Our porters push goods carts between the storeys of our buildings, and we can't fill the shifts.
We want an autonomous cart transport robot that goes under a cart, lifts it and takes it to another floor by itself.

1. Volume and cost: 300 a year, at most EUR 15,000 each, with at most EUR 60,000 of tooling in all.
2. Work: 300 kg including the cart, up to 2 m/s, eight hours on one charge.
3. Carts, which stay as they are:
   - 700 mm long, 800 mm wide, 700 mm clear between the wheels.
   - Two lengthwise runners, 40 mm wide, 240 mm between centres, undersides 450 mm above the ground.
   - One 25 mm cross tube, underside at 466 mm, 140 mm ahead of the cart's middle.
   - A closed floor at 580 mm; all other cross members at 560 mm or higher.
4. Raise the cart at least 35 mm, and hold it positively, not by friction alone.
5. Building: indoors, 5 to 40 °C, ramps of 1:20, lift sills of 10 mm, lift cars 1,100 x 1,400 mm. With a cart, it turns on the spot in a 1.2 m corridor.
6. Robot: at most 1,100 mm long, 1,400 mm high and 160 kg.
7. A touch screen of about 10 inches, its centre at least 1.0 m up. A 300 N push on its face must neither damage the robot nor tip it over.
8. Safety: it detects people all round and shows its state to every side. A stop button at each end takes a 300 N blow. ISO 3691-4 applies.
9. It charges at our docks, which have two level contacts, 44 mm apart, centred 183 mm above the ground, 48 V and 15 A.
10. One person changes the battery or a drive wheel on site with hand tools.

The designer's answer:

**1. The loads behind the brief**

The mass budget is 124 kg. A tally of the pieces is nearer 139 kg, so I design for 440 kg laden, or 4,320 N.
- Ramp: 216 N of slope plus 86 N of rolling drag (2 %) is 302 N, or 604 W at 2 m/s.
- Lift: 2,950 N of cart plus about 230 N of platform is 3,200 N.
- Hardest start: the drives' peak of 1,067 N gives 2.4 m/s², so a 300 kg cart pulls back with 730 N.

**2. Under the cart, not in front of it**

A tug of the permitted 1,100 mm plus a 700 mm cart makes 1,800 mm, too long for the lift car. The robot therefore carries the cart on its back, and only its two ends stand out, by about 140 mm each.

The body is 950 x 650 mm with 115 mm corners. It turns about its middle within a radius of √(210² + 360²) + 115 = 532 mm, and the corners of a centred cart reach the same radius. The deck lies at 360 mm and the lowered pads at 432, which leaves 18 mm under the runners.

**3. Keeping weight on the drive wheels**

Two drive wheels at mid-length let it turn on the spot; four casters steady it. Six rigid wheels would hang the drives in a dip. Springs can press the drives down with no more than the empty weight, 1,370 N, or they lift the robot off its casters. The casters would then carry 2,950 N, and one pair needs 0.75 x 1,475 = 1,110 N of push to climb a 10 mm sill, a friction of 0.81.

So each drive wheel shares a rocker with a rear caster. The pivot lies 120 mm behind the axle and 230 mm ahead of the caster. The drives then carry 49 % of the weight, 2,110 N laden, whatever the load, as long as it is centred. The arm is 10 mm steel plate. At the pivot, 1,055 N x 120 mm on a section of 8,300 mm³ gives 15 MPa of bending. The wheel stands 41 mm outboard of the plate and twists it, which adds 3 x 43 N m / (76 x 10² mm³) = 17 MPa of shear. A rubber sleeve stops the swing at 3° either way.

**4. Drive train**

- Each 150 mm wheel has a 500 W servo and a 12:1 planetary reducer. 2 m/s is 255 rpm, or 3,060 rpm at the motor, which may run at 3,500.
- 1.6 N m x 12 x 0.92 gives 17.7 N m a wheel, rated at 17: 453 N for both, against 302 N on the ramp.
- Peak torque is held to 40 N m, because the reducer is rated at 44.
- Two 6005 bearings carry the wheel, so the reducer sees only torque. The outer one takes 1,055 x 29 / 12 = 2.5 kN.
- The spring brakes give 2 x 2 N m x 12 / 0.075 m = 640 N. They hold the ramp's 216 N and stop a laden robot from 2 m/s in about 1.4 m on the level.

**5. Lifting in a low space**

A scissor with 500 mm arms, folded to 40 mm between pins, would need 3,200 / 0.08 = 40 kN to start. Four 20 x 5 ball screws reach down into the body instead, and one chain keeps them in step. The load needs 3,200 N x 5 mm / (2π x 0.8) = 3.2 N m; the 200 W braked gearmotor gives 8.3. The 60 mm stroke takes 4.8 s.

Four 20 mm rods in bronze bushes take side loads, so the screws don't. Bushes and columns sit in wide holes and are tightened where they settle. A fixed and a sliding skirt close the gap under the raised platform.

**6. Holding the cart**

A hook closes over the cross tube once the pads touch the runners. The cart's 730 N acts 66 mm above the hook's shaft, which makes 48 N m; the servo gives 8. An 8 mm dowel between the cheeks therefore takes the pull, and fixed horns on the cheeks take the push. The tube has 23 mm of play between horn and lip, so that the lip can swing down past it. The robot must back up until the tube is within 10 mm of the horns.

Sideways, the rubber pads alone would hold the cart only by friction. Two 5 mm steel ribs, 400 mm long, are therefore welded to the platform between the runners, 10 mm clear of each. They rise 10 mm above the pads, which keeps 8 of the 18 mm for driving in and passes 466 - 450 - 10 = 6 mm under the cross tube. Even the cart's whole weight pushing sideways bends a rib with only 2,950 N x 22 mm / (400 x 5² / 6 mm³) = 39 MPa, and the platform's 3 mm sheet with at most 39 x 5² / 3² = 108 MPa, of S235's 235. The robot must stand within 10 mm of the cart's middle line over the ribs' whole length, or a runner lands on a rib.

**7. Frame and deck**

A folded 3 mm steel tunnel holds battery and computer. Bulkheads, side frames and lift deck are welded round it. Sheet needs no tooling at this volume.

The top plate is 8 mm aluminium, 9.6 kg. In 8 mm steel it would weigh 28 kg and use up nearly all of the mass margin. A 3 mm steel plate would weigh about the same but leave the M5 screws only 3 mm of thread.

**8. A waist that sees and shines**

An open slot from 225 to 292 mm runs round the body. Two 270° lidars at opposite corners look out of it, and lit diffusers stand further in.

The band above the slot decides the tooling. Injection moulds for end caps 644 mm wide would eat the budget, so the caps are vacuum-formed and the side pieces bent hot. Only head, bezel and camera housing, with their bosses and ribs, are injection-moulded. A bar behind each cap's upper edge backs it against a blow on the stop button.

**9. The mast as a lever**

300 N at the screen's upper edge, 860 mm above the deck, is 258 N m. A folded skin alone is open at the back, so two 2 mm rails serve as its rear chords: 258 N m / 60 mm / 140 mm² = 31 MPa. The rails are welded to the foot as well as to the skin.

**10. Power and cables**

- Bought: a 48 V, 25 Ah pack, servo drives, two-channel safety controller, computer, router, lidars, cameras and casters.
- Two braided looms run along rails inside the waist, clear of the scan plane. Motor leads rise in open loops that follow the rockers. The hook's lead hangs in a loop under the platform.
- The charging bars are dead away from the dock.

**Making**

- Frame, arms, platform and mast: laser-cut, folded, welded, powder-coated. Hands meet the frame's edges under the body in service, and a coat alone leaves them sharp, so they are broken before coating. Pivot bores are reamed after welding, which would distort them.
- Hubs, housings, axles, columns and bushes: turned.
- Tyres: moulded onto the hubs.
- Guards and rub strips: stainless sheet, rolled at the corners.
- Diffusers: opal polycarbonate, die-cut or bent hot.

**Assembly and service**

1. Weld and ream the frame, break its edges and coat it; hang the finished drives on their pins; add casters.
2. Bolt in jacks and lift motor, then the servo drives and controllers on the lift deck, and close the chain above them.
3. Fit computer, battery, lidars and charging plate.
4. Add shelf, distribution board, lights, looms, bands and top plate.
5. Bolt on the mast, then fit posts, skirts, guides and platform.
6. Hang panels, guards and strips.

The battery slides out at the rear after four door screws, two tray screws and its plugs. With the side panel and the strips and guards that lie over it off, and that side jacked up, a wheel comes off its six screws through an arch in the side frame. Fuses are reached with the platform off.

**Check against the brief**

1. Volume: suits sheet, turning and forming. Cost: not costed; sheet frame, formed bands and only three injection-moulded pieces serve it. Neither limit is shown to be kept: the robot must be costed against EUR 15,000, and all moulds and forms quoted against EUR 60,000.
2. 300 kg: met by calculation, with the lift at 3.2 of its 8.3 N m; the load belongs over the middle of the pads. 2 m/s: met, at 3,060 of 3,500 rpm. Eight hours: missed; 1,200 Wh at an estimated 150 W is just eight, with no reserve, and ageing takes about a fifth, which leaves 6.4. The pack must therefore hold 1,200 / 0.8 = 1,500 Wh, at some 3 kg more, plus a reserve set by the measured draw.
3. Cart: met. The robot is 656 mm wide over its screw heads, and the open hook reaches about 535 mm as the pads touch, under the 560 mm members.
4. Raise: met, 42 mm. Positive hold: met, fore and aft by hook and horns, sideways by the ribs, with 10 mm of play either way.
5. Ramp: met, 302 N of the drives' 453. Temperature: to be tested. Lift car: met, 973 x 800 mm with a cart. Turning: met, 1,064 mm, or 1,099 with the cart's tube back against the lip and a runner against its rib. Sill: missed from a standstill, to be tested rolling. Standing against it, a drive wheel needs 1,055 N x 75 mm x sin 29.9° = 39.5 N m, plus 22 N x 65 mm = 1.4 N m for the casters' drag, and has 40. So sills are taken rolling, above all wet ones, and starting against one needs a stronger reducer; the motor's peak would give 53 N m.
6. Length: met, 973 mm from screen to rear stop button. Height: met, just under 1,260. Mass: to be weighed with all additions. It is 124 kg by budget and about 139 by tally, which leaves them 160 - 139 = 21 kg, ballast included.
7. Screen: met, 10.5 inches, its centre about 1,150 mm up. Push: the mast's stress is low, 31 MPa of DC01's 140; the plastic neck is to be tested. The empty robot rocks back up to 3° on its pivots from about 120 N. On the stops it resists with some 370 N m against 300 N x 1.22 m = 366 at the screen's upper edge, and at the budget's 124 kg with only about 330. Ballast low over the front casters must add margin, sized once the robot is weighed; tipping is to be tested too.
8. Detection and standard: missed near the floor. From 225 mm up, the lidars miss ISO 3691-4's lying test body, 200 mm thick, so safety lidars must also look out below that, at both ends and, for turns on the spot, at the flanks. Other detection, blow and the rest of the standard: to be tested. Stop buttons: met, one at each end. State lights on all sides: met.
9. Dock: contacts met; charging missed, as a 48 V LiFePO4 pack fills only at about 55 V or more. A step-up charger must go between bars and pack.
10. Service: met by layout.

A trade-off I accept: the hook doesn't fold away. The lift has no hand drive and the key that frees the wheel brakes needs battery current, so a dead robot could keep someone pinned: the lift needs a hand crank, the key a small reserve battery.

**Open points, not yet in the model that follows**

- Its release waits for the low lidars, ballast, crank, reserve battery, step-up charger, larger pack and stronger reducers.
- All this adds mass, and the low lidars draw current, so total mass, loads, sill torque and the pack's size must be worked out again.

design.py (build123d, millimetres) builds the pieces and their assembly, and ends with product, the parts list, where each made piece names the folder of its shop programs. Its other words: bodies: what moves as one, the first standing still; joins: how the copies of a body hold; joints: a tree, each at 0 in the pose drawn; stops: copies that meet at the end of a range; couples: gears, screws, belts and cables; followers: pushed along until they touch; rolls: how it runs on the floor; order: each copy with the way it comes from, and how far; show: about six seconds of the product at work; along: threaded on before the wire is fixed; carries: the load of its use; yearly: how many are made in a year; spec: the ratings, loads, sizes and flows of such a product; drives: what moves each axis; tools: tool points with their payload; harnesses: wires and cables with their ends, holds and runs, cut to length. Part 1 of 4:

FILE: design.py
"""Autonomous cart transport robot: a two-wheel base on rockers with a lit waist, a lifting cart platform with a hook, and a screen mast."""
from functools import cache
from math import acos, atan2, cos, pi, radians, sin, tan

from build123d import *


# Body. The mast end is the front, at -y; "right" is +x. Heights are above the floor.
LENGTH, WIDTH, DECK, CORNER_R = 950, 650, 360, 115
CORNER_X, CORNER_Y = WIDTH / 2 - CORNER_R, LENGTH / 2 - CORNER_R
STRIP_T, GUARD_T, PANEL_T, FRAME_T = 3, 2, 1.5, 3
BODY_R = CORNER_R - STRIP_T
BODY_X, BODY_Y = CORNER_X + BODY_R, CORNER_Y + BODY_R
PANEL_X, PANEL_Y = BODY_X - GUARD_T, BODY_Y - GUARD_T
FRAME_X, FRAME_Y = PANEL_X - PANEL_T, PANEL_Y - PANEL_T
HEM, APRON, STRIP_H = 52, 74, 48
SHELF_Z, SHELF_T, BAND_Z = 223, 2, 292
SHELF_R, STRIP_R = BODY_R - 1, 2
EDGE_BREAK = 0.3  # milled on the cut edges that a hand meets, which are drawn square
WAIST_Z = SHELF_Z + SHELF_T
WAIST_H = BAND_Z - WAIST_Z
SEAM_X, SEAM_Y, SEAM_GAP, TAB_X = 204, 335, 0.6, 181
GUARD_SCREW_X, GUARD_SCREW_Y, GUARD_SCREW_Z = 210, 342, (110, 163, 216)
TAB_SCREW_X, TAB_SCREW_Y, TAB_SCREW_Z = 191, 347, (62, 90)
SIDE_SCREWS = [(y, HEM + STRIP_H / 2) for y in (-108, 108)] + [(y, z) for y in (-322, 322) for z in TAB_SCREW_Z]
DOOR_X, DOOR_SCREW_X, DOOR_SCREW_Z = 143, 136, (86, 214)  # battery door
PORT_X, PORT_Y, PORT_Z, PORT_D, PORT_PITCH, PORT_FLANGE = 172, 415, 176, 56, 50, 5.5  # seats for 60 mm fans, isolator and horn
DOOR_HOLES = [(s * DOOR_SCREW_X, z - HEM) for s in (-1, 1) for z in DOOR_SCREW_Z]
KNOB_AT, KNOB_HOLE, OUTLET_SLOT, OUTLET_PITCH = (-PORT_X, PORT_Z - HEM), 44, (48, 4.5), 8  # in the rear panel
OUTLETS = [(PORT_X, PORT_Z - HEM + k * OUTLET_PITCH) for k in range(-3, 4)]
TOP_T, TOP_EDGE, MAST_PLATE_W, MAST_PLATE_L, MAST_PLATE_R = 8, 2, 358, 85, 6
TOP_Z = DECK - TOP_T
TOP_WINDOWS, TOP_SCREW = [(-72, 72, -215, 215), (-135, 135, -85, 85), (-150, 150, 262, 320), (-112, 112, -298, -262)], (170, 240)
BAND_T, BAND_DRAFT, BAND_BEND = 3, 3, 3
BAND_H = TOP_Z - BAND_Z
BAND_GAP = 1.5  # under the top plate, so that it seats on the frame and never on the band
BAND_LEAN = BAND_H * tan(radians(BAND_DRAFT))
BAND_STOP_W, BAND_STOP_T = 14, 6
BAND_STOP_SCREWS = [(x, BAND_T + 0.6 + BAND_STOP_W / 2 - BODY_Y) for x in (-70, 70)]
NOTCH_W, NOTCH_TOP_W, NOTCH_H, NOTCH_DEPTH = 112, 86, 19, 22
BUTTON_Z, BUTTON_X, BUTTON_HOLE = 332, 49, 19.25
SIDE_EYE_Z, SIDE_EYE_D = 309, 15
CORE_X, CORE_Y, CORE_R, DIFFUSER_T, DIFFUSER_SEAM = 250, 395, 40, 2, 202
DIFFUSER_TAB, DIFFUSER_TAB_X, DIFFUSER_TAB_Y, BAND_SLOT = 20, (-110, 110), (-280, 0, 280), (26, 3)
WELL_X, WELL_Y, CHANNEL_W, CHANNEL_T = 218, 363, 22, 1.5  # opening inside the waist
SIDE_CHANNEL_L, END_CHANNEL_L, CHANNEL_LINE = 712, 400, 8
SIDE_FOOT_Y, SIDE_NUT_Y, END_FOOT_X, END_NUT_X = (-300, -62, 62, 300), (-347, -200, 200, 347), (-190, 190), (-165, 165)
FRONT_EYE_SCREWS, SIDE_EYE_SCREWS = [(x, -438) for x in (-22, 22)], [(295, y) for y in (-10, 10)]
LIDAR_S, LIDAR_W, LIDAR_Z = 76, 50, 196  # S is measured outward along the corner's diagonal
CHARGE_W, CHARGE_H, CHARGE_T, CHARGE_Z = 155, 66, 12, 183
BAR_H, BAR_T, BAR_SCREW_X, CHARGE_SCREW_X, CHARGE_BORE = 22, 4, 52, 64, (14, 7.6)
BAR_V = (CHARGE_H - BAR_H) / 2
CONTACT_BUSH_D, CONTACT_FLANGE_T, CONTACT_SEAT = 10, 2, 10.2
POST_X, POST_W, POST_H, POST_Y, POST_FOOT, POST_DEPTH, POST_T, POST_BEND = 313, 38, 112, -383, 113, 38, 5, 10
POST_SLOTS, POST_SLOT_Z, POST_SLOT_L = (8, 19, 30), 85, 40
SENSOR_W, SENSOR_TILT, SENSOR_HOLES = 14, 45, [(0, v) for v in (-12.7, 12.7)]
SENSOR_BEND_Z, SENSOR_LEGS, SENSOR_DROP, SENSOR_POST_SCREWS = 80, (25, 41), 23, [(0, v) for v in (10, 20)]  # the bracket's bend, and lengths from it
POST_SCREWS, POST_LEAD = [(x, 26) for x in (-97, -75, -30)], (-15, 26)
NUMBER_W, NUMBER_H, NUMBER_Y, NUMBER_Z, FILM_T = 126, 90, 255, 150, 0.3

# Mast and head
MAST_W, MAST_D, MAST_T, MAST_FRONT_R, MAST_BACK_R = 225, 63, 1.5, 28, 14
MAST_BACK = -BODY_Y + MAST_PLATE_L
MAST_Y = MAST_BACK - MAST_D  # the front face, where the mast's pieces have their origin
MAST_SEAM, PLINTH_H, PLINTH_FLARE, FOOT_T, RIB_T = 43, 7, 5, 8, 2
NECK = 1005  # joint between the steel mast and the head
MAST_H = NECK - DECK
COVER_SCREW_X, COVER_SCREW_Z, SPIGOT_SCREW_Z, SPIGOT_H = 88, (456, 624, 792), 960, 50
COVER_PLAY = 0.4  # each side, between the cover and the coated rails
SPIGOT_SCREWS = [(s * COVER_SCREW_X, SPIGOT_SCREW_Z - NECK) for s in (-1, 1)]
FOOT_SCREWS = [(s * x, y) for s in (-1, 1) for x, y in ((70, 17), (92, 33), (60, 49))]
LOOM_HOLE, LOOM_HOLE_Y = (84, 28), 40
LAMP_Z, LAMP_HOLE = 394, 16.2
HEAD_W, HEAD_H, HEAD_R, HEAD_TILT, HEAD_WALL, BEZEL_T, DRAFT = 305, 220, 26, 26, 3, 14, 1
CHIN_Z, CHIN_R, RIM_Y, RIM_Z = 10, 42, -29, 51  # from the neck's front edge
HEAD_ROWS = [(10, 55, 228), (23, 105, 236), (38, 155, 253), (54, 205, 279)]  # angle round the chin, height at the back, width
CROWN_TRIM = 2.5  # the back wall ends in a land under the bezel instead of a feather edge
NAPE_SCREW_Z = (85, 150)
NAPE_SCREWS = [(s * COVER_SCREW_X, z) for s in (-1, 1) for z in NAPE_SCREW_Z]
VENT_Z, VENT_PITCH, VENT_COUNT = 200, 10, 15
SCREEN_W, SCREEN_H, SCREEN_V, SCREEN_RIM, SCREEN_T, GASKET_T, GASKET_SQUEEZE = 225, 150, 103, 7, 8, 1.5, 0.5
SCREEN_Z = BEZEL_T - HEAD_WALL - GASKET_T + GASKET_SQUEEZE - SCREEN_T
BRACKET_W, BRACKET_SCREW_V = 22, 88
BRACKET_SCREWS = [(i * COVER_SCREW_X, SCREEN_V + j * BRACKET_SCREW_V) for i in (-1, 1) for j in (-1, 1)]
EYE_W, EYE_Z0, EYE_T, EYE_GAP, EYE_R, EYE_WRAP, LENS_Z, LENS_D = 134, 838, 2.5, 0.5, 18, 55, 926, 16
HOOD_W, HOOD_Z0, HOOD_Z1, HOOD_OUT, HOOD_SLOT = 120, 846, 895, 18, (82, 11)
EYE_BOSSES = [(x, z) for x in (-44, 44) for z in (905, 938)]
EYE_WINDOW, EYE_WINDOW_Z, CARRIER_Y = (118, 102), 897, 14
DEPTH_H, DEPTH_SCREW_X, DEPTH_SCREW_W, LENS_SCREW_X = 16, 12, 17, 14
LENS_SCREWS, DEPTH_SCREWS = [(s * LENS_SCREW_X, LENS_Z) for s in (-1, 1)], [(s * DEPTH_SCREW_X, 0) for s in (-1, 1)]
FRONT_NUMBER_Z, FRONT_NUMBER_WRAP, NAPE_NUMBER_Z = 945, 38, 140

# Cart platform and hook
PLATFORM_W, PLATFORM_L, PLATFORM_Y, PLATFORM_Z, PLATFORM_H, PLATFORM_T = 394, 666, 13, 362, 58, 3
PLATFORM_TOP = PLATFORM_Z + PLATFORM_H
PAD_W, PAD_L, PAD_T, PAD_X, PAD_Y = 96, 552, 12, 143, 0
RUNNER_RIB_X, RUNNER_RIB_L, RUNNER_RIB_T, RUNNER_RIB_H = 90, 400, 5, PAD_T + 10  # X is the outer face, 10 inside the cart's runner
PLATFORM_SCREW_Y = [s * y for s in (-1, 1) for y in (47, 67, 165, 185)]
SKIRT_GAP, SKIRT_H, SKIRT_T, SLIDER_H, SLIDER_T = 1.5, 36, 2, 40, 1.5
HANGER, HANGER_L = (175, 196), 40
HOOK_Y, HOOK_Z, HOOK_T, HOOK_SWING, HOOK_SHAFT = -190, 394, 20, 45, 12
CHEEK_T, CHEEK_X, CHEEK_FRONT, CHEEK_BACK, CHEEK_TOP, CHEEK_BUSH = 6, 11.5, -30, 82, 440, 14
HOOK_LIP, HOOK_BILL, HOOK_TOP = (78, 58), 86, 97  # rearward and upward from the shaft
HORN = (30, 92)  # the cheeks' fixed stop beside the hook's shank
HOOK_STOP, HOOK_STOP_D, DOG_SEAT = (32, 35), 8, 2.9
HOOK_STOP_BORE = HOOK_STOP_D - 0.03
HOOK_SERVO_SCREWS = [(-38, -12), (-38, 8), (85, -12), (85, 8)]

# Frame
FLOOR_Z, TUNNEL_X, BULKHEAD_Y, LIFT_DECK_T = 54, 129, 255, 5
TUNNEL_TOP, HALVING_Z = SHELF_Z - LIFT_DECK_T, 207  # the bulkheads sit in notches of the tunnel
DOOR_V0, DOOR_V1, DOOR_R = FLOOR_Z - HEM, SHELF_Z - HEM - 1, 4  # the battery door shuts the tunnel between these heights above the hem
INNER_X, INNER_Y = FRAME_X - FRAME_T, FRAME_Y - FRAME_T
CASTER_X, CASTER_Y, CASTER_H, CASTER_D, CASTER_TRAIL, CASTER_HOLES, CASTER_PLATE_T = 220, 350, 130, 100, 30, (40, 30), 8
CASTER_SEAT = (54, 44)  # from the swivel to the edges
MAST_PAD_T, MAST_PAD_FRONT, MAST_PAD_BACK, GUSSET_T = 8, -445, -372, 5
RAIL_X, RAIL_Z, RAIL_W, RAIL_FRONT, RAIL_BACK, SADDLE_H = 190, 268, 12, -282, 330, 8.5
LIDAR_FEET, LIDAR_HOLES, CORNER_TIE_T = [(62, v) for v in (-33, 33)], [(LIDAR_S + u, u) for u in (-18, 18)], 5

# Drives. Lengths along the axle count outward from the swing arm's outer face.
WHEEL_D, WHEEL_W, TRACK, RIM_D, GEAR_RATIO = 150, 45, 540, 126, 12
AXLE_Z = WHEEL_D / 2
# Each swing arm is a rocker with the drive wheel at one end and a rear caster at the other; the front casters are fixed.
# With the pivot a third of the way along it, the drive wheels carry half of the weight, empty or laden, on the level or in a dip.
ARM_X, ARM_T, PIVOT_Y, PIVOT_Z, STOP_LEVER, SWING = 229, 10, 120, 100, 95, 3
PIN_D, LUG_BORE, BUSH_D, BOSS_D, BOSS_L, LUG_T, LUG_GAP, SLEEVE_D = 20, 20.03, 23, 40, 60, 8, 64, 32
KEEPER_T, KEEPER_SCREW_U, PIN_GROOVE_D, LUG_W, LUG_BEAM_H, LUG_BEAM_T = 3, 18, 15, 44, 40, 5
ARM_SLOT_W, ARM_SLOT_Z, ARCH_Y, ARCH_Z = 18, 170, 82, 160
PILOT_D, HOUSING_PCD, WHEEL_PCD, WHEEL_SEAT, SHAFT_D, KEY_W, KEYWAY_DEPTH = 52, 76, 46, 45, 14, 5, 2.3
REDUCER_L, MOTOR_L, BRAKE_L, ENCODER_L, MOTOR_W, MOTOR_PCD = 64, 88, 32, 24, 60, 70

# Lift
STROKE, LEAD, JACK_X, JACK_Y, ROD_X, ROD_Y = 60, 5, 115, 175, 160, 115
JACK_H, JACK_PCD, JACK_PILOT, NUT_PCD, NUT_L, NUT_FLANGE, OVERRUN, STOP_T = 48, 70, 40, 45, 44, 12, 1, 4
SPROCKET_Z = SHELF_Z + JACK_H
SPROCKET_L, TEETH, TOOTH_W, CHAIN_PITCH, ROLLER_D, CHAIN_PIN_D, CHAIN_W = 20, 17, 5.3, 9.525, 6.35, 3.28, 13.5  # ISO 606 06B-1
CHAIN_INNER_W, CHAIN_PLATES_T = 5.72, 2.4  # ISO 606 06B-1: between the inner plates; an inner and an outer plate together
COLLAR_T, SPACER_T = 9, 3  # the collar keeps the nut above the chain's pins and its connecting link
NUT_Z = SPROCKET_Z + SPROCKET_L + COLLAR_T + OVERRUN
SPROCKET_R = CHAIN_PITCH / 2 / sin(pi / TEETH)
CHAIN_Z = SPROCKET_Z + SPROCKET_L - TOOTH_W / 2
SCREW_TOP = NUT_Z + NUT_L + STROKE + OVERRUN
GEARBOX_Y, GEARBOX_FEET = 87.5, (45, 22)  # with the chain taut
BEARER_X, BEARER_T, BEARER_L, SHIM_T = 84, 12, 416, 1
BEARER_W, BEARER_Z = PLATFORM_W / 2 - PLATFORM_T - SHIM_T - BEARER_X, PLATFORM_TOP - PLATFORM_T - BEARER_T
ROD_D, ROD_L, GUIDE_D, GUIDE_L, GUIDE_PCD, GUIDE_FLANGE = 20, 150, 26, 36, 38, 5
# Bushes and columns float in wide holes. They find their rods and screws, and are then tightened through the bearers.
GUIDE_SEAT, GUIDE_HOLE, GUIDE_ACCESS, COLUMN_HOLE, COLUMN_BORE, BEARER_HOLE = 28, 5.5, 9.5, 7, (12, 6.5), 27
SWITCH_X, SWITCH_Y, SWITCH_W, SWITCH_Z, SWITCH_FEET = 164, 90, 20, (256, 316), [(0, y) for y in (-19, -30)]
SWITCH_NOSE, SWITCH_GAP = 13, 1  # each switch is set this far off the guide rod

# Electrics
BATTERY, BATTERY_Y, BATTERY_FEET, TRAY_T, TRAY_W = (230, 300, 145), 220, (90, 120), 3, 244
TRAY_SCREWS, EARTH_Y, BATTERY_STOP_T = [(x, 450) for x in (-90, 90)], -330, 5
COMPUTER, COMPUTER_Y, COMPUTER_FEET, MOUNT_FEET, MOUNT_H = (210, 150, 60), -195, (80, 55), (100, 92), 15
DRIVE, DRIVE_X, DRIVE_FEET = (60, 120, 35), 94, [(0, y) for y in (-67, 67)]
LEAD_TIE_X, LEAD_Y = 162, {"motor": -16, "encoder": 14}
GYRO, GYRO_AT, GYRO_FEET = (30, 26, 16), (-33, -30), [(x, 0) for x in (-21, 21)]
RESISTOR, RESISTOR_AT, RESISTOR_FEET = (50, 20, 16), (30, -128), [(x, 0) for x in (-32, 32)]
ROUTER, ROUTER_AT, ROUTER_FEET = (136, 64, 30), (0, -198), [(x, 39) for x in (-45, 45)]
SAFETY, SAFETY_AT, SAFETY_FEET = (120, 64, 36), (0, 208), [(x, -39) for x in (-20, 20)]
BOARD_W, BOARD_H, BOARD_T, BOARD_Z, STANDOFF_L = 280, 100, 1.6, 286, 12
BOARD_HOLES = [(x, v) for x in (-134, -45, 45, 134) for v in (-44, 44)]

CLEAR = {3: 3.4, 4: 4.5, 5: 5.5, 6: 6.6, 8: 9}  # ISO 273 medium
CLINCH = {4: 5.4, 5: 6.4, 6: 8.7}  # holes for self-clinching nuts
X, Y, Z = Vector(1, 0, 0), Vector(0, 1, 0), Vector(0, 0, 1)
CUT = Mode.SUBTRACT


# ---------------------------------------------------------------- features that many pieces share

def four(x, y, about=(0, 0)):
    return [(about[0] + i * x, about[1] + j * y) for i, j in ((1, -1), (1, 1), (-1, 1), (-1, -1))]


def bolt_circle(d, count, start=45, about=(0, 0)):
    return [(about[0] + d / 2 * cos(radians(start + 360 * k / count)), about[1] + d / 2 * sin(radians(start + 360 * k / count))) for k in range(count)]


def box(x0, x1, y0, y1, r=0, mode=Mode.ADD):
    """A rectangle between limits, in the open sketch."""
    with Locations(((x0 + x1) / 2, (y0 + y1) / 2)):
        if r:
            RectangleRounded(abs(x1 - x0), abs(y1 - y0), r, mode=mode)
        else:
            Rectangle(abs(x1 - x0), abs(y1 - y0), mode=mode)


def circles(points, d, mode=CUT):
    with Locations(*points):
        Circle(d / 2, mode=mode)


def outline(corners):
    """A face through corners (u, v) or (u, v, radius)."""
    points = [c[:2] for c in corners]
    clockwise = sum(a[0] * b[1] - a[1] * b[0] for a, b in zip(points, points[1:] + points[:1])) < 0
    with BuildSketch() as face:
        Polygon(*(points[::-1] if clockwise else points), align=None)
        for u, v, r in (c for c in corners if len(c) == 3):
            fillet(face.vertices().sort_by_distance((u, v, 0))[0], r)
    return face.sketch


def symmetric(half):
    return half + [(-c[0], *c[1:]) for c in half[::-1]]


def folded(points, t, r):
    """The section of a sheet whose outside runs through the points, turning left, with inside radius r."""
    ways = [(Vector(b) - Vector(a)).normalized() for a, b in zip(points, points[1:])]
    lefts = [Vector(-w.Y, w.X) for w in ways]
    inside = [Vector(p) + (a + b) * (t / (1 + a.dot(b))) for p, a, b in zip(points, lefts[:1] + lefts, lefts + lefts[-1:])]
    inside = [(p.X, p.Y) for p in inside[::-1]]
    return outline([points[0], *((*p, r + t) for p in points[1:-1]), points[-1], inside[0], *((*p, r) for p in inside[1:-1]), inside[-1]])


def prism(face, plane, start, end, mode=Mode.ADD):
    extrude(plane.offset(start) * face, end - start, dir=plane.z_dir, mode=mode)


def block(x0, x1, y0, y1, z0, z1, r=0, plane=Plane.XY, mode=Mode.ADD):
    with BuildSketch() as face:
        box(x0, x1, y0, y1, r)
    prism(face.sketch, plane, z0, z1, mode)


def drafted(x0, x1, y0, y1, z0, z1, r=0, plane=Plane.XY, mode=Mode.ADD):
    """A moulded block that narrows from z0 to z1."""
    sections = []
    for z, less in ((z0, 0), (z1, abs(z1 - z0) * tan(radians(DRAFT)))):
        with BuildSketch() as face:
            box(min(x0, x1) + less, max(x0, x1) - less, min(y0, y1) + less, max(y0, y1) - less, r and r - less)
        sections.append(plane.offset(z) * face.sketch)
    loft(sections, ruled=True, mode=mode)


def rounds(d, z0, z1, points=((0, 0),), plane=Plane.XY, mode=Mode.ADD):
    with BuildSketch() as face:
        circles(points, d, Mode.ADD)
    prism(face.sketch, plane, z0, z1, mode)


def holes(d, z0, z1, points=((0, 0),), plane=Plane.XY):
    rounds(d, z0, z1, points, plane, CUT)


def insert_bosses(points, root, top, plane=Plane.XY):
    """Moulded bosses for M3 inserts that hang from a wall, cored down to it."""
    height, foot = root - top, (Align.CENTER, Align.CENTER, Align.MIN)
    with Locations(*(plane.location * Pos(*point, top) for point in points)):
        Cone(3.7, 3.7 + height * tan(radians(DRAFT)), height, align=foot)
        Cone(2, 1.7, height, align=foot, mode=CUT)
        Cylinder(2, 6.5, align=foot, mode=CUT)


def countersinks(m, points, plane):
    """Seats for ISO 10642 heads in the face that the plane lies on."""
    with Locations(*(plane.location * Pos(*p) for p in points)):
        Cone(m / 2, 1.12 * m, 0.62 * m, align=(Align.CENTER, Align.CENTER, Align.MAX), mode=CUT)


def hexagon(flats, z0, z1, mode=Mode.ADD):
    with BuildSketch() as face:
        RegularPolygon(flats / 2, 6, major_radius=False)
    prism(face.sketch, Plane.XY, z0, z1, mode)


def turned(profile, mode=Mode.ADD):
    """A body of revolution about z through corners (diameter, z) or (diameter, z, chamfer)."""
    corners, points = [Vector(c[0] / 2, c[1]) for c in profile], []
    for k, (c, p) in enumerate(zip(profile, corners)):
        points += [p + (q - p).normalized() * c[2] for q in (corners[k - 1], corners[(k + 1) % len(corners)])] if len(c) == 3 else [p]
    revolve(Plane.XZ * outline([(p.X, p.Y) for p in points]), Axis.Z, mode=mode)


def keyway(d, z0, z1, hub):
    """DIN 6885 way for a 5 mm key, toward +x."""
    if hub:
        block(0, d / 2 + KEYWAY_DEPTH, -KEY_W / 2, KEY_W / 2, z0, z1, mode=CUT)
    else:
        block(d / 2 - 3, d / 2, -KEY_W / 2, KEY_W / 2, z0, z1, mode=CUT)


def pan(width, length, height, t):
    """A sheet with four walls folded up from z = 0, closed at the corners to a seam."""
    x, y = width / 2, length / 2
    prism(folded([(-x, height), (-x, 0), (x, 0), (x, height)], t, t), Plane.XZ, 2.5 * t - y, y - 2.5 * t)
    prism(folded([(-y, height), (-y, 0), (y, 0), (y, height)], t, t), Plane.YZ, 2.5 * t - x, x - 2.5 * t)
    for s in (-1, 1):
        block(-x, x, s * y, s * (y - t), 2.5 * t, height)
        block(s * x, s * (x - t), t + 0.4 - y, y - t - 0.4, 2.5 * t, height)


def other_hand(part):
    with BuildPart() as piece:
        mirror(part, Plane.YZ)
    return piece.part


# ---------------------------------------------------------------- lower body

def end_panel_blank():
    with BuildSketch() as face:
        edge = GUARD_SCREW_X + 2.5
        box(-edge, edge, 0, SHELF_Z - HEM)
        box(-TAB_X, TAB_X, -10, APRON - HEM, 2, CUT)
        for s in (-1, 1):
            circles([(s * TAB_SCREW_X, z - HEM) for z in TAB_SCREW_Z], CLEAR[5])
            with Locations(*((s * (GUARD_SCREW_X + 3), z - HEM) for z in GUARD_SCREW_Z)):
                SlotCenterToCenter(6, CLEAR[3], mode=CUT)
    return face.sketch


def make_front_panel():
    with BuildPart() as piece:
        with BuildSketch():
            add(end_panel_blank())
            with Locations((0, CHARGE_Z - HEM)):
                Rectangle(CHARGE_W + 4, CHARGE_H + 4, mode=CUT)
        extrude(amount=PANEL_T)
    return piece.part


def make_rear_panel():
    with BuildPart() as piece:
        with BuildSketch():
            add(end_panel_blank())
            box(FRAME_T - TUNNEL_X, TUNNEL_X - FRAME_T, 0, SHELF_Z - HEM - 13, 4, CUT)
            circles(DOOR_HOLES, CLEAR[4])
            circles([KNOB_AT], KNOB_HOLE)  # isolator knob
            with Locations(*OUTLETS):
                SlotOverall(*OUTLET_SLOT, mode=CUT)  # air outlet
        extrude(amount=PANEL_T)
    return piece.part


def make_battery_door():
    with BuildPart() as piece:
        with BuildSketch():
            box(-DOOR_X, DOOR_X, DOOR_V0, DOOR_V1, DOOR_R)
            circles(DOOR_HOLES, CLEAR[4])
        extrude(amount=PANEL_T)
    return piece.part


def side_holes(m5, m3):
    circles([(y, z - HEM) for y, z in SIDE_SCREWS] + [(s * TAB_SCREW_Y, z - HEM) for s in (-1, 1) for z in TAB_SCREW_Z], m5)
    circles([(s * GUARD_SCREW_Y, z - HEM) for s in (-1, 1) for z in GUARD_SCREW_Z], m3)


def make_side_panel():
    with BuildPart() as piece:
        with BuildSketch():
            box(-CORNER_Y, CORNER_Y, 0, SHELF_Z - HEM)
            side_holes(CLEAR[5], CLEAR[3])
        extrude(amount=PANEL_T)
    return piece.part


def make_side_strip():
    with BuildPart() as piece:
        with BuildSketch():
            box(SEAM_GAP - SEAM_Y, SEAM_Y - SEAM_GAP, 0, STRIP_H, STRIP_R)
            circles([(y, z - HEM) for y, z in SIDE_SCREWS], CLEAR[5])
        extrude(amount=STRIP_T)
    return piece.part


def corner_holes(d, x, y, heights):
    holes(d, BODY_R - 5, BODY_R + 5, [(x - CORNER_X, z - HEM) for z in heights], Plane.XZ)
    holes(d, BODY_R - 5, BODY_R + 5, [(CORNER_Y - y, z - HEM) for z in heights], Plane.YZ)


def make_right_guard():
    with BuildPart() as piece:
        prism(folded([(TAB_X - CORNER_X, -BODY_R), (BODY_R, -BODY_R), (BODY_R, CORNER_Y - SEAM_Y)], GUARD_T, BODY_R - GUARD_T), Plane.XY, 0, SHELF_Z - HEM)
        block(TAB_X - CORNER_X, SEAM_X - CORNER_X, -CORNER_R, 0, STRIP_H, SHELF_Z, mode=CUT)
        corner_holes(CLEAR[5], TAB_SCREW_X, TAB_SCREW_Y, TAB_SCREW_Z)
        corner_holes(CLEAR[3], GUARD_SCREW_X, GUARD_SCREW_Y, GUARD_SCREW_Z)
    return piece.part


def make_left_guard():
    return other_hand(make_right_guard())


def make_corner_strip():
    with BuildPart() as piece:
        prism(folded([(TAB_X - CORNER_X, -CORNER_R), (CORNER_R, -CORNER_R), (CORNER_R, CORNER_Y - SEAM_Y)], STRIP_T, BODY_R), Plane.XY, 0, STRIP_H)
        corner_holes(CLEAR[5], TAB_SCREW_X, TAB_SCREW_Y, TAB_SCREW_Z)
    return piece.part


def make_charge_insulator():
    with BuildPart() as piece:
        block(-CHARGE_W / 2, CHARGE_W / 2, -CHARGE_H / 2, CHARGE_H / 2, 0, CHARGE_T)
        for s in (-1, 1):
            block(-CHARGE_W, CHARGE_W, s * (BAR_V - BAR_H / 2), s * CHARGE_H, CHARGE_T - BAR_T, CHARGE_T, mode=CUT)
        holes(CONTACT_SEAT, 0, CHARGE_T, four(BAR_SCREW_X, BAR_V))
        with Locations(*((s * CHARGE_SCREW_X, 0, CHARGE_T) for s in (-1, 1))):
            CounterBoreHole(CLEAR[6] / 2, CHARGE_BORE[0] / 2, CHARGE_BORE[1])
    return piece.part


def make_contact_bar():
    with BuildPart() as piece:
        block(-CHARGE_W / 2, CHARGE_W / 2, -BAR_H / 2, BAR_H / 2, 0, BAR_T)
        screws = [(s * BAR_SCREW_X, 0) for s in (-1, 1)]
        holes(CLEAR[5], 0, BAR_T, screws)
        countersinks(5, screws, Plane.XY.offset(BAR_T))
    return piece.part


def make_contact_bush():
    """Carries the current and the screw's preload from the bar to the ring terminal; the insulator is only caught behind its flange."""
    with BuildPart() as piece:
        end = BAR_T - CHARGE_T
        turned([(CLEAR[5], end), (CONTACT_BUSH_D, end, 0.3), (CONTACT_BUSH_D, 0), (14, 0), (14, CONTACT_FLANGE_T, 0.3), (CLEAR[5], CONTACT_FLANGE_T)])
    return piece.part


# ---------------------------------------------------------------- waist, band and deck

LIDAR_CORNER = Location((CORNER_X, -CORNER_Y, 0), (0, 0, -45))


def make_waist_shelf():
    with BuildPart() as piece:
        with BuildSketch():
            RectangleRounded(2 * (CORNER_X + SHELF_R), 2 * (CORNER_Y + SHELF_R), SHELF_R)
            RectangleRounded(2 * WELL_X, 2 * WELL_Y, 12, mode=CUT)
            with Locations(*(Rot(0, 0, a) * LIDAR_CORNER * Pos(LIDAR_S, 0) for a in (0, 180))):
                RectangleRounded(LIDAR_W + 2, LIDAR_W + 2, 7, mode=CUT)
            for s in (-1, 1):
                with Locations(*((x, s * (CORE_Y - DIFFUSER_T / 2)) for x in DIFFUSER_TAB_X)):
                    Rectangle(DIFFUSER_TAB + 1, DIFFUSER_T + 0.4, mode=CUT)
                with Locations(*((s * (CORE_X - DIFFUSER_T / 2), y) for y in DIFFUSER_TAB_Y)):
                    Rectangle(DIFFUSER_T + 0.4, DIFFUSER_TAB + 1, mode=CUT)
                for y in SIDE_FOOT_Y:  # the inner screws go on into the lift deck
                    circles([(s * (WELL_X + CHANNEL_LINE), y)], CLEAR[4] if abs(y) < BULKHEAD_Y else CLINCH[4])
                circles([(x, s * (WELL_Y + CHANNEL_LINE)) for x in END_FOOT_X], CLINCH[4])
        extrude(amount=SHELF_T)
    return piece.part


def light_channel(length, feet, nuts):
    """Carries an LED strip on its web and the band on its top flange"""
    with BuildPart() as piece:
        prism(folded([(0, 0), (CHANNEL_W, 0), (CHANNEL_W, WAIST_H), (0, WAIST_H)], CHANNEL_T, CHANNEL_T), Plane.YZ, -length / 2, length / 2)
        holes(CLEAR[4], 0, CHANNEL_T, [(x, CHANNEL_LINE) for x in feet])
        holes(9, CHANNEL_T, WAIST_H, [(x, CHANNEL_LINE) for x in feet])  # for the driver
        holes(CLINCH[4], CHANNEL_T, WAIST_H, [(x, CHANNEL_LINE) for x in nuts])
    return piece.part


def make_side_channel():
    return light_channel(SIDE_CHANNEL_L, SIDE_FOOT_Y, SIDE_NUT_Y)


def make_end_channel():
    return light_channel(END_CHANNEL_L, END_FOOT_X, END_NUT_X)


def make_side_diffuser():
    with BuildPart() as piece:
        leg = DIFFUSER_SEAM - CORE_X
        prism(folded([(leg, -CORE_Y), (0, -CORE_Y), (0, CORE_Y), (leg, CORE_Y)], DIFFUSER_T, CORE_R - DIFFUSER_T), Plane.XY, 0, WAIST_H - 0.3)
        for y in DIFFUSER_TAB_Y:
            block(-DIFFUSER_T, 0, y - DIFFUSER_TAB / 2, y + DIFFUSER_TAB / 2, -SHELF_T, 0)
    return piece.part


def make_end_diffuser():
    with BuildPart() as piece:
        with BuildSketch():
            box(SEAM_GAP - DIFFUSER_SEAM, DIFFUSER_SEAM - SEAM_GAP, 0, WAIST_H - 0.3)
            for x in DIFFUSER_TAB_X:
                box(x - DIFFUSER_TAB / 2, x + DIFFUSER_TAB / 2, -SHELF_T, WAIST_H + BAND_T - 0.5)
        extrude(amount=DIFFUSER_T)
    return piece.part


def band_body(inset):
    """The drafted tub that the band's pieces are cut from, its front seam at y = 0."""
    with BuildPart() as tub:
        for z in (inset, BAND_H + 10):
            r = BODY_R - inset / cos(radians(BAND_DRAFT)) - (BAND_H - z) * tan(radians(BAND_DRAFT))
            with BuildSketch(Plane((0, SEAM_Y, z))):
                RectangleRounded(2 * (CORNER_X + r), 2 * (CORNER_Y + r), r)
        loft(ruled=True)
        fillet(tub.edges().group_by(Axis.Z)[0], BAND_BEND + BAND_T - inset)
    return tub.part


BUTTON_FACE = Plane((0, SEAM_Y - BODY_Y + (TOP_Z - BUTTON_Z) * tan(radians(BAND_DRAFT)), BUTTON_Z - BAND_Z), X, -Y * cos(radians(BAND_DRAFT)) - Z * sin(radians(BAND_DRAFT)))
BAND_SLOTS = [(x, SEAM_Y - CORE_Y + DIFFUSER_T / 2) for x in DIFFUSER_TAB_X]  # for the diffuser's tabs
NOTCH = symmetric([(NOTCH_W / 2, -8), (NOTCH_W / 2, 0), (NOTCH_TOP_W / 2, NOTCH_H, 6)])


def make_rear_band():
    with BuildPart() as piece:
        add(band_body(0))
        add(band_body(BAND_T), mode=CUT)
        block(-WIDTH, WIDTH, -LENGTH, 0, 0, BAND_H - BAND_GAP, mode=Mode.INTERSECT)
        block(-WELL_X, WELL_X, SEAM_Y - WELL_Y, 20, 0, BAND_H, 6, mode=CUT)
        holes(CLEAR[4], 0, BAND_T, [(x, SEAM_Y - WELL_Y - CHANNEL_LINE) for x in END_NUT_X] + [(s * (WELL_X + CHANNEL_LINE), SEAM_Y + SIDE_NUT_Y[0]) for s in (-1, 1)])
        holes(BUTTON_HOLE, -5, 1, [(0, 0), (BUTTON_X, 0)], BUTTON_FACE)
        with BuildSketch():
            with Locations(*BAND_SLOTS):
                SlotOverall(*BAND_SLOT)
        extrude(amount=BAND_T, mode=CUT)
    return piece.part


def make_front_band():
    with BuildPart() as piece:
        add(make_rear_band())
        holes(BUTTON_HOLE, -5, 1, [(-BUTTON_X, 0)], BUTTON_FACE)
        prism(outline(NOTCH), Plane.XZ, BODY_Y - SEAM_Y - NOTCH_DEPTH, BODY_Y, CUT)
        holes(CLEAR[3], 0, BAND_T, [(x, y + SEAM_Y) for x, y in FRONT_EYE_SCREWS])
    return piece.part


def make_side_band():
    with BuildPart() as piece:
        out = BODY_X - WELL_X
        prism(folded([(0, 0), (out - BAND_LEAN, 0), (out - BAND_GAP * tan(radians(BAND_DRAFT)), BAND_H - BAND_GAP)], BAND_T, BAND_BEND), Plane.XZ, SEAM_GAP - SEAM_Y, SEAM_Y - SEAM_GAP)
        holes(CLEAR[4], 0, BAND_T, [(CHANNEL_LINE, y) for y in SIDE_NUT_Y[1:-1]])
        holes(CLEAR[3], 0, BAND_T, [(x - WELL_X, y) for x, y in SIDE_EYE_SCREWS])
        wall = Plane((out - BAND_LEAN, 0, SIDE_EYE_Z - BAND_Z), Y, X * cos(radians(BAND_DRAFT)) - Z * sin(radians(BAND_DRAFT)))
        holes(SIDE_EYE_D, -5, 5, plane=wall)
    return piece.part


GUIDE_SCREWS = [p for rod in four(ROD_X, ROD_Y) for p in bolt_circle(GUIDE_PCD, 4, about=rod)]


def deck_openings():
    """With the platform off, three windows reach the drives and the chain, the board and its fuses, and the network plugs."""
    for window in TOP_WINDOWS:
        box(*window, 15)
    for centre, d in (((JACK_X, JACK_Y), 62), ((ROD_X, ROD_Y), GUIDE_SEAT), (TOP_SCREW, CLEAR[6]), (HANGER, 13)):
        circles(four(*centre), d, Mode.ADD)


def make_band_stop():
    """Backs the band's upper edge against a blow on the stop button."""
    with BuildPart() as piece:
        block(-80, 80, -BAND_STOP_W / 2, BAND_STOP_W / 2, 0, BAND_STOP_T, 2)
        holes(CLEAR[3], 0, BAND_STOP_T, [(x, 0) for x, _ in BAND_STOP_SCREWS])
    return piece.part


def make_top_plate():
    with BuildPart() as piece:
        with BuildSketch():
            RectangleRounded(2 * BODY_X, 2 * BODY_Y, BODY_R)
        extrude(amount=TOP_T)
        chamfer(piece.edges().group_by(Axis.Z)[-1], TOP_EDGE)
        with BuildSketch():
            box(-MAST_PLATE_W / 2 - SEAM_GAP, MAST_PLATE_W / 2 + SEAM_GAP, -BODY_Y - 20, MAST_BACK + SEAM_GAP, MAST_PLATE_R)
            deck_openings()
        extrude(amount=TOP_T, mode=CUT)
        holes(4, 0, TOP_T, GUIDE_SCREWS)
        holes(3, 0, TOP_T - 1.6, [(x, -y) for x, y in BAND_STOP_SCREWS])
        holes(5, 0, TOP_T, [(s * (POST_X + x), POST_Y + y) for s in (-1, 1) for x, y in POST_SCREWS])
        holes(9, 0, TOP_T, [(s * (POST_X + POST_LEAD[0]), POST_Y + POST_LEAD[1]) for s in (-1, 1)])
    return piece.part


def loom_hole():
    with Locations((0, LOOM_HOLE_Y)):
        RectangleRounded(*LOOM_HOLE, 8, mode=CUT)


def make_mast_plate():
    with BuildPart() as piece:
        with BuildSketch():
            add(outline(symmetric([(MAST_PLATE_W / 2, MAST_D - MAST_PLATE_L), (MAST_PLATE_W / 2, MAST_D, MAST_PLATE_R)])))
            circles(FOOT_SCREWS, CLEAR[8])
            loom_hole()
        extrude(amount=TOP_T)
        chamfer(piece.edges().group_by(Axis.Z)[-1].sort_by(Axis.Y)[0], TOP_EDGE)
        holes(3, 0, TOP_T - 1.6, [(x, y - MAST_Y) for x, y in BAND_STOP_SCREWS])
    return piece.part


def make_right_deck_post():
    with BuildPart() as piece:
        prism(folded([(0, POST_H), (0, 0), (POST_DEPTH, 0)], POST_T, POST_BEND), Plane.YZ, -POST_W, 0)
        chamfer(piece.edges().filter_by(Axis.Y).group_by(Axis.Z)[-1], 4)
        block(-POST_FOOT, 0, POST_BEND + POST_T + 2, POST_DEPTH, 0, POST_T)
        with BuildSketch(Plane.XZ):
            with Locations(*((-x, POST_SLOT_Z) for x in POST_SLOTS[1:])):
                SlotOverall(POST_SLOT_L, 6, rotation=90)
            with Locations((-POST_SLOTS[0], POST_SLOT_Z)):
                SlotOverall(POST_SLOT_L, 3.6, rotation=90)
        extrude(amount=-POST_T, mode=CUT)
        holes(CLEAR[5], 0, POST_T, POST_SCREWS)
        holes(9, 0, POST_T, [POST_LEAD])
    return piece.part


def make_left_deck_post():
    return other_hand(make_right_deck_post())


SENSOR_SLOPE = Plane.XY.rotated((-SENSOR_TILT, 0, 0))
SENSOR_SEAT = Plane(SENSOR_SLOPE.from_local_coords((0, -SENSOR_DROP, FRAME_T)), X, SENSOR_SLOPE.z_dir)


def make_sensor_bracket():
    """Behind a deck post, it aims the cart sensor up and rearward at the cart's floor, lowered or lifted."""
    with BuildPart() as piece:
        tip = SENSOR_SLOPE.from_local_coords((0, -SENSOR_LEGS[1]))
        prism(folded([(tip.Y, tip.Z), (0, 0), (SENSOR_LEGS[0], 0)], FRAME_T, FRAME_T), Plane.YZ, -SENSOR_W / 2, SENSOR_W / 2)
        holes(3, 0, FRAME_T, SENSOR_POST_SCREWS)
        holes(CLEAR[3], -FRAME_T, 0, SENSOR_HOLES, SENSOR_SEAT)
    return piece.part


def make_number_plate():
    with BuildPart() as piece:
        with BuildSketch():
            RectangleRounded(NUMBER_W, NUMBER_H, 2)
        extrude(amount=FILM_T)
    return piece.part


# ---------------------------------------------------------------- cart platform

def make_platform():
    """Drawn as it is folded, with its top face down."""
    with BuildPart() as piece:
        pan(PLATFORM_W, PLATFORM_L, PLATFORM_H, PLATFORM_T)
        slot = CHEEK_X + CHEEK_T + 0.1
        block(-slot, slot, HOOK_Y - PLATFORM_Y + CHEEK_FRONT - 0.2, HOOK_Y - PLATFORM_Y + CHEEK_BACK + 0.2, 0, PLATFORM_T, mode=CUT)
        holes(CLEAR[4], -WIDTH, WIDTH, [(y - PLATFORM_Y, PLATFORM_TOP - BEARER_Z - 4.5) for y in PLATFORM_SCREW_Y], Plane.YZ)
    return piece.part


def make_platform_pad():
    with BuildPart() as piece:
        with BuildSketch():
            RectangleRounded(PAD_W, PAD_L, 5)
        extrude(amount=PAD_T)
    return piece.part


def make_runner_rib():
    """Stands between the cart's runners and holds the cart sideways."""
    with BuildPart() as piece:
        block(-RUNNER_RIB_T, 0, -RUNNER_RIB_L / 2, RUNNER_RIB_L / 2, 0, RUNNER_RIB_H)
        chamfer(piece.edges().group_by(Axis.Z)[-1], 1)
    return piece.part


def make_skirt():
    with BuildPart() as piece:
        inset = 2 * (PLATFORM_T + SLIDER_T + 2 * SKIRT_GAP)
        pan(PLATFORM_W - inset, PLATFORM_L - inset, SKIRT_H, SKIRT_T)
        with BuildSketch(Plane((0, -PLATFORM_Y, 0))):
            deck_openings()
            circles(GUIDE_SCREWS, CLEAR[4], Mode.ADD)
        extrude(amount=SKIRT_T, mode=CUT)
    return piece.part


def make_sliding_skirt():
    """Stands on the deck until the hangers pick it up, so that no gap opens under the raised platform. Drawn with its rim down."""
    with BuildPart() as piece:
        inset = 2 * (PLATFORM_T + SKIRT_GAP)
        pan(PLATFORM_W - inset, PLATFORM_L - inset, SLIDER_H, SLIDER_T)
        with BuildSketch():
            RectangleRounded(2 * HANGER[0] - 18, PLATFORM_L - 50, 10)
            with Locations(*four(ROD_X, ROD_Y, (0, -PLATFORM_Y))):
                RectangleRounded(GUIDE_PCD, GUIDE_PCD, 4)
            circles(four(*HANGER, (0, -PLATFORM_Y)), 7, Mode.ADD)
        extrude(amount=SLIDER_T, mode=CUT)
    return piece.part


def make_hook():
    """Once the cart rests on the pads, it closes over a 25 mm cross tube that lies 16 above them, within 6 mm either way.
    The cart stands on two runners; its other cross members pass above the open hook."""
    with BuildPart() as piece:
        with BuildSketch():
            throat, (lip, tip) = HOOK_STOP[0] - HOOK_STOP_D / 2, HOOK_LIP
            add(outline([(-16, -16, 8), (18, -16, 8), (throat, 25, 10), (throat, HOOK_BILL, 6), (lip, HOOK_BILL, 8), (lip, tip, 3), (lip + 9, tip, 3), (lip + 9, HOOK_TOP, 18),
                         (16, HOOK_TOP, 20), (6, 50, 20), (-16, 12, 8)]))
            circles([(0, 0)], HOOK_SHAFT)
        extrude(amount=HOOK_T / 2, both=True)
        holes(6, 0, 16, plane=Plane.XZ)  # set screw
    return piece.part


def make_hook_cheek():
    """Its horn stands proud of the hook's throat, and takes the cart's push toward the mast."""
    with BuildPart() as piece:
        under, top = PLATFORM_TOP - PLATFORM_T - HOOK_Z, CHEEK_TOP - HOOK_Z
        with BuildSketch():
            add(outline([(CHEEK_FRONT - 18, -22, 4), (CHEEK_BACK + 12, -22, 4), (CHEEK_BACK + 12, under), (CHEEK_BACK, under), (CHEEK_BACK, top, 5),
                         (HORN[0], top, 4), (*HORN, 3), (HORN[0] - 13, HORN[1], 8), (HORN[0] - 25, top, 4), (CHEEK_FRONT, top, 5), (CHEEK_FRONT, under), (CHEEK_FRONT - 18, under)]))
            circles([(0, 0)], CHEEK_BUSH)
            circles(HOOK_SERVO_SCREWS, 5)
            circles([HOOK_STOP], HOOK_STOP_BORE)  # this pin, not the servo, takes the cart's pull
        extrude(amount=CHEEK_T)
    return piece.part


# ---------------------------------------------------------------- mast and head

def mast_section(inset=0.0):
    return outline(symmetric([(MAST_W / 2 - inset, inset, MAST_FRONT_R - inset), (MAST_W / 2 - inset, MAST_D - inset, MAST_BACK_R - inset)]))


def make_mast():
    with BuildPart() as piece:
        x = MAST_W / 2
        prism(folded([(-x, MAST_SEAM), (-x, 0), (x, 0), (x, MAST_SEAM)], MAST_T, MAST_FRONT_R - MAST_T), Plane.XY, 0, MAST_H)
        with BuildSketch(Plane.XZ):
            with Locations((0, EYE_WINDOW_Z - DECK)):
                RectangleRounded(*EYE_WINDOW, 2)
            circles([(0, LAMP_Z - DECK)], LAMP_HOLE, Mode.ADD)
        extrude(amount=-MAST_T, mode=CUT)
    return piece.part


def make_mast_cover():
    with BuildPart() as piece:
        x, seam = MAST_W / 2 + COVER_PLAY, MAST_SEAM + SEAM_GAP
        prism(folded([(x, seam), (x, MAST_D), (-x, MAST_D), (-x, seam)], MAST_T, MAST_BACK_R - MAST_T), Plane.XY, PLINTH_H + 0.5, MAST_H)
        holes(CLEAR[4], -MAST_D, 0, [(s * COVER_SCREW_X, z - DECK) for s in (-1, 1) for z in (*COVER_SCREW_Z, SPIGOT_SCREW_Z)], Plane.XZ)
    return piece.part


def make_right_mast_rail():
    with BuildPart() as piece:
        x, y = MAST_W / 2 - MAST_T, MAST_D - MAST_T
        prism(folded([(x, MAST_FRONT_R), (x, y), (COVER_SCREW_X - 12, y)], RIB_T, MAST_BACK_R - 3), Plane.XY, FOOT_T, MAST_H)
        holes(CLINCH[4], -MAST_D, 0, [(COVER_SCREW_X, z - DECK) for z in COVER_SCREW_Z], Plane.XZ)
        holes(CLEAR[4], -MAST_D, 0, [(COVER_SCREW_X, SPIGOT_SCREW_Z - DECK)], Plane.XZ)
    return piece.part


def make_left_mast_rail():
    return other_hand(make_right_mast_rail())


def make_mast_foot():
    with BuildPart() as piece:
        with BuildSketch():
            add(mast_section(MAST_T + 0.1))
            circles(FOOT_SCREWS, CLEAR[8])
            loom_hole()
        extrude(amount=FOOT_T)
    return piece.part


def make_camera_carrier():
    """Drawn where it stands, from the neck's front edge. Its tongue aims the depth camera at the floor."""
    with BuildPart() as piece:
        x = MAST_W / 2 - MAST_FRONT_R + ((MAST_FRONT_R - MAST_T) ** 2 - (MAST_FRONT_R - CARRIER_Y) ** 2) ** 0.5 - 0.1
        z, tip = LENS_Z - NECK, HOOD_FACE.from_local_coords((0, DEPTH_H / 2 + RIB_T, DEPTH_SCREW_W - 5.5))
        with BuildSketch() as plate:
            box(-x, x, z - 30, z + 24)
            box(-24, 24, z - 19, z + 13, 4, CUT)
            circles([(u, v - NECK) for u, v in EYE_BOSSES], CLEAR[3])
        prism(plate.sketch, Plane.XZ, -CARRIER_Y - RIB_T, -CARRIER_Y)
        y = CARRIER_Y + RIB_T
        prism(folded([(tip.Y, tip.Z), (y, tip.Z + y - tip.Y), (y, z - 30)], RIB_T, RIB_T), Plane.YZ, -DEPTH_SCREW_X - 7, DEPTH_SCREW_X + 7)
        holes(CLEAR[3], 0, RIB_T, DEPTH_SCREWS, DEPTH_SEAT)
    return piece.part


def make_mast_plinth():
    with BuildPart() as piece:
        loft([Plane.XY.offset(z) * mast_section(-out) for z, out in ((0, PLINTH_FLARE), (PLINTH_H / 2, 2.4), (PLINTH_H, 1.6))])
        prism(mast_section(-0.4), Plane.XY, 0, PLINTH_H, CUT)
    return piece.part


RIM = Plane((0, RIM_Y, RIM_Z), X, -Y * cos(radians(HEAD_TILT)) + Z * sin(radians(HEAD_TILT)))
CROWN = RIM.from_local_coords((0, HEAD_H))
NAPE_SLOPE = (CROWN.Y - MAST_D) / CROWN.Z
NAPE = Plane((0, MAST_D, 0), -X, Y - Z * NAPE_SLOPE)  # the head's back

def chin(angle, proud=0.0):
    """The place (y, z) on the curve under the screen, from the neck's front edge."""
    return (CHIN_R - proud) * cos(radians(angle)) - CHIN_R, CHIN_Z + (CHIN_R - proud) * sin(radians(angle))


def head_body(wall):
    """Sections fan out from the level neck to the leaning rim; every wall opens upward."""
    rows = [((0, 0), 0, MAST_W), *((chin(a), z, w) for a, z, w in HEAD_ROWS), ((RIM_Y, RIM_Z), CROWN.Z, HEAD_W)]
    sections = []
    for front, z, width in rows:
        way, flare = Vector(0, MAST_D + z * NAPE_SLOPE, z) - Vector(0, *front), (width - MAST_W) / (HEAD_W - MAST_W)
        x, back_r = width / 2 - wall * (1 + flare / 3), MAST_BACK_R + flare * (HEAD_R - MAST_BACK_R)
        face = outline(symmetric([(x, wall, MAST_FRONT_R + flare * (HEAD_R - MAST_FRONT_R) - wall), (x, way.length * (1 - wall / way.Y), back_r - wall)]))
        sections.append(Plane((0, *front), X, X.cross(way)) * face)
    with BuildPart() as body:
        loft(sections)
    return body.part


def spigot(wall):
    """It bears on the mast's front wall and on the two rails."""
    sections = []
    for z, inset in ((wall, MAST_T + 0.2 + wall), (-SPIGOT_H, MAST_T + 0.8 + 1.15 * wall)):  # more draft on the core
        x = MAST_W / 2 - RIB_T - inset
        sections.append(Plane.XY.offset(z) * outline(symmetric([(x, inset, MAST_FRONT_R - inset), (x, MAST_D - RIB_T - inset, MAST_BACK_R - 1 - inset)])))
    loft(sections)


def head_outside():
    with BuildPart() as body:
        add(head_body(0))
        spigot(0)
    return body.part


def head_inside():
    with BuildPart() as room:
        add(head_body(HEAD_WALL))
        block(-HEAD_W, HEAD_W, -10, MAST_D + 10, -1, HEAD_WALL, mode=CUT)
        spigot(HEAD_WALL)
        for x, z in SPIGOT_SCREWS:  # bosses for the inserts
            drafted(x - 5, x + 5, MAST_D - 12.5, MAST_D, -SPIGOT_H, z + 5, 1, mode=CUT)
    return room.part


def nape_openings():
    with BuildSketch() as face:
        with Locations((0, VENT_Z)), GridLocations(VENT_PITCH, 1, VENT_COUNT, 1):
            SlotOverall(12, 4, rotation=90)
        circles(NAPE_SCREWS, CLEAR[4], Mode.ADD)
        circles(SPIGOT_SCREWS, 5, Mode.ADD)
    return face.sketch


def make_head():
    with BuildPart() as piece:
        add(head_outside())
        add(head_inside(), mode=CUT)
        block(-HEAD_W, HEAD_W, 0, 2 * MAST_D, CROWN.Z - CROWN_TRIM, CROWN.Z + 1, mode=CUT)
        prism(nape_openings(), Plane.XZ, -MAST_D - 10, 14 - MAST_D, CUT)
    return piece.part


def bezel_body(wall):
    with BuildPart() as body:
        drafted(wall - HEAD_W / 2, HEAD_W / 2 - wall, wall, HEAD_H - wall, 0, BEZEL_T - wall, HEAD_R - wall)
        fillet(body.edges().group_by(Axis.Z)[-1], 8 - wall)
    return body.part


def make_bezel():
    with BuildPart() as piece:
        add(bezel_body(0))
        add(bezel_body(HEAD_WALL), mode=CUT)
        floor = BEZEL_T - HEAD_WALL
        drafted(-SCREEN_W / 2, SCREEN_W / 2, SCREEN_V - SCREEN_H / 2, SCREEN_V + SCREEN_H / 2, BEZEL_T, 0, 2, mode=CUT)
        x, y = SCREEN_W / 2 + SCREEN_RIM + 0.3, SCREEN_H / 2 + SCREEN_RIM + 0.3
        for s in (-1, 1):  # ribs locate the screen
            drafted(s * x, s * (x + 1.6), SCREEN_V - 35, SCREEN_V + 35, floor, floor - 6)
            drafted(-70, 70, SCREEN_V + s * y, SCREEN_V + s * (y + 1.6), floor, floor - 6)
        insert_bosses(BRACKET_SCREWS, floor, SCREEN_Z)
    return piece.part


def make_screen_gasket():
    with BuildPart() as piece:
        with BuildSketch():
            RectangleRounded(SCREEN_W + 2 * SCREEN_RIM, SCREEN_H + 2 * SCREEN_RIM, 3)
            Rectangle(SCREEN_W - 4, SCREEN_H - 4, mode=CUT)
        extrude(amount=GASKET_T)
    return piece.part


def make_screen_bracket():
    """One flange clamps the screen into the bezel, the other is screwed to the head's back."""
    with BuildPart() as piece:
        t, half = RIB_T, BRACKET_W / 2
        front, back = RIM.offset(SCREEN_Z), NAPE.offset(-HEAD_WALL)
        corners = []
        for plane, start, end in ((front, SCREEN_V - BRACKET_SCREW_V - 6, SCREEN_V + BRACKET_SCREW_V + 6), (back, NAPE_SCREW_Z[1] + 10, NAPE_SCREW_Z[0] - 10)):
            section = Plane(plane.from_local_coords((0, start)), X, plane.y_dir * (end - start))
            prism(folded([(-half, 3 * t), (-half, 0), (half, 0)], t, t), section, 0, abs(end - start))
            corners += [plane.from_local_coords((0, v, -3 * t)) for v in (start, end)]
        prism(outline([(p.Y, p.Z) for p in corners]), Plane.YZ, -half, t - half)
        holes(CLEAR[3], -t, 0, [(0, SCREEN_V + s * BRACKET_SCREW_V) for s in (-1, 1)], front)
        holes(CLINCH[4], -t, 0, [(0, z) for z in NAPE_SCREW_Z], back)
    return piece.part


HOOD_FACE = Plane((0, -EYE_T - HOOD_OUT / 2, HOOD_Z0 + HOOD_OUT / 2 - NECK), X, Y + Z)  # its normal points into the mast
DEPTH_SEAT = Plane(HOOD_FACE.from_local_coords((0, DEPTH_H / 2, DEPTH_SCREW_W)), X, HOOD_FACE.y_dir)


def chin_strip(z0, wrap, inner, outer):
    """The section of a skin that runs up the mast's face from height z0 and round the chin."""
    with BuildSketch() as face:
        with BuildLine():
            Polyline(chin(0, inner), (-inner, z0 - NECK), (-outer, z0 - NECK), chin(0, outer))
            for proud in (inner, outer):
                ThreePointArc(chin(0, proud), chin(wrap / 2, proud), chin(wrap, proud))
            Line(chin(wrap, inner), chin(wrap, outer))
        make_face()
    return face.sketch


def hood_body(wall):
    """A wedge whose lower face looks down at 45 degrees."""
    with BuildPart() as body:
        with BuildSketch() as side:
            add(outline([(HOOD_OUT - EYE_T, HOOD_Z0 - HOOD_OUT - NECK), (-EYE_T - HOOD_OUT, HOOD_Z0 + HOOD_OUT - NECK, 4), (HOOD_OUT - EYE_T, 2 * HOOD_Z1 - HOOD_Z0 - HOOD_OUT - NECK)]))
            if wall:
                offset(amount=-wall)
        prism(side.sketch, Plane.YZ, -HOOD_W, HOOD_W)
        drafted(wall - HOOD_W / 2, HOOD_W / 2 - wall, HOOD_Z0 - NECK - 3 + wall, 0, 0, 2 * HOOD_OUT, 12 - wall, Plane.XZ, Mode.INTERSECT)
    return body.part


def make_camera_housing():
    with BuildPart() as piece:
        prism(chin_strip(EYE_Z0, EYE_WRAP, EYE_GAP, EYE_T), Plane.YZ, -EYE_W, EYE_W)
        block(-EYE_W, EYE_W, -1, 0, EYE_Z0 - NECK, -2)
        drafted(-EYE_W / 2, EYE_W / 2, EYE_Z0 - NECK, 100, 0, 40, EYE_R, Plane.XZ, Mode.INTERSECT)
        add(hood_body(0))
        add(hood_body(EYE_T), mode=CUT)
        (w, h), z = HOOD_SLOT, HOOD_FACE.origin.Z + 1
        drafted(-w / 2, w / 2, z - h / 2, z + h / 2, HOOD_OUT + EYE_T, 0, h / 2 - 0.5, Plane.XZ, CUT)
        insert_bosses([(x, z - NECK) for x, z in EYE_BOSSES + LENS_SCREWS], 0, -CARRIER_Y, Plane.XZ)
        holes(LENS_D, 0, EYE_T, [(0, LENS_Z - NECK)], Plane.XZ)
    return piece.part


def make_front_number_plate():
    with BuildPart() as piece:
        prism(chin_strip(FRONT_NUMBER_Z, FRONT_NUMBER_WRAP, EYE_T, EYE_T + FILM_T), Plane.YZ, 2 - EYE_W / 2, EYE_W / 2 - 2)
    return piece.part


# ---------------------------------------------------------------- welded frame

def port(u, v):
    """The seat of a 60 mm fan: M3 on 50 square."""
    circles([(u, v)], PORT_D)
    circles(four(PORT_PITCH / 2, PORT_PITCH / 2, (u, v)), 3)
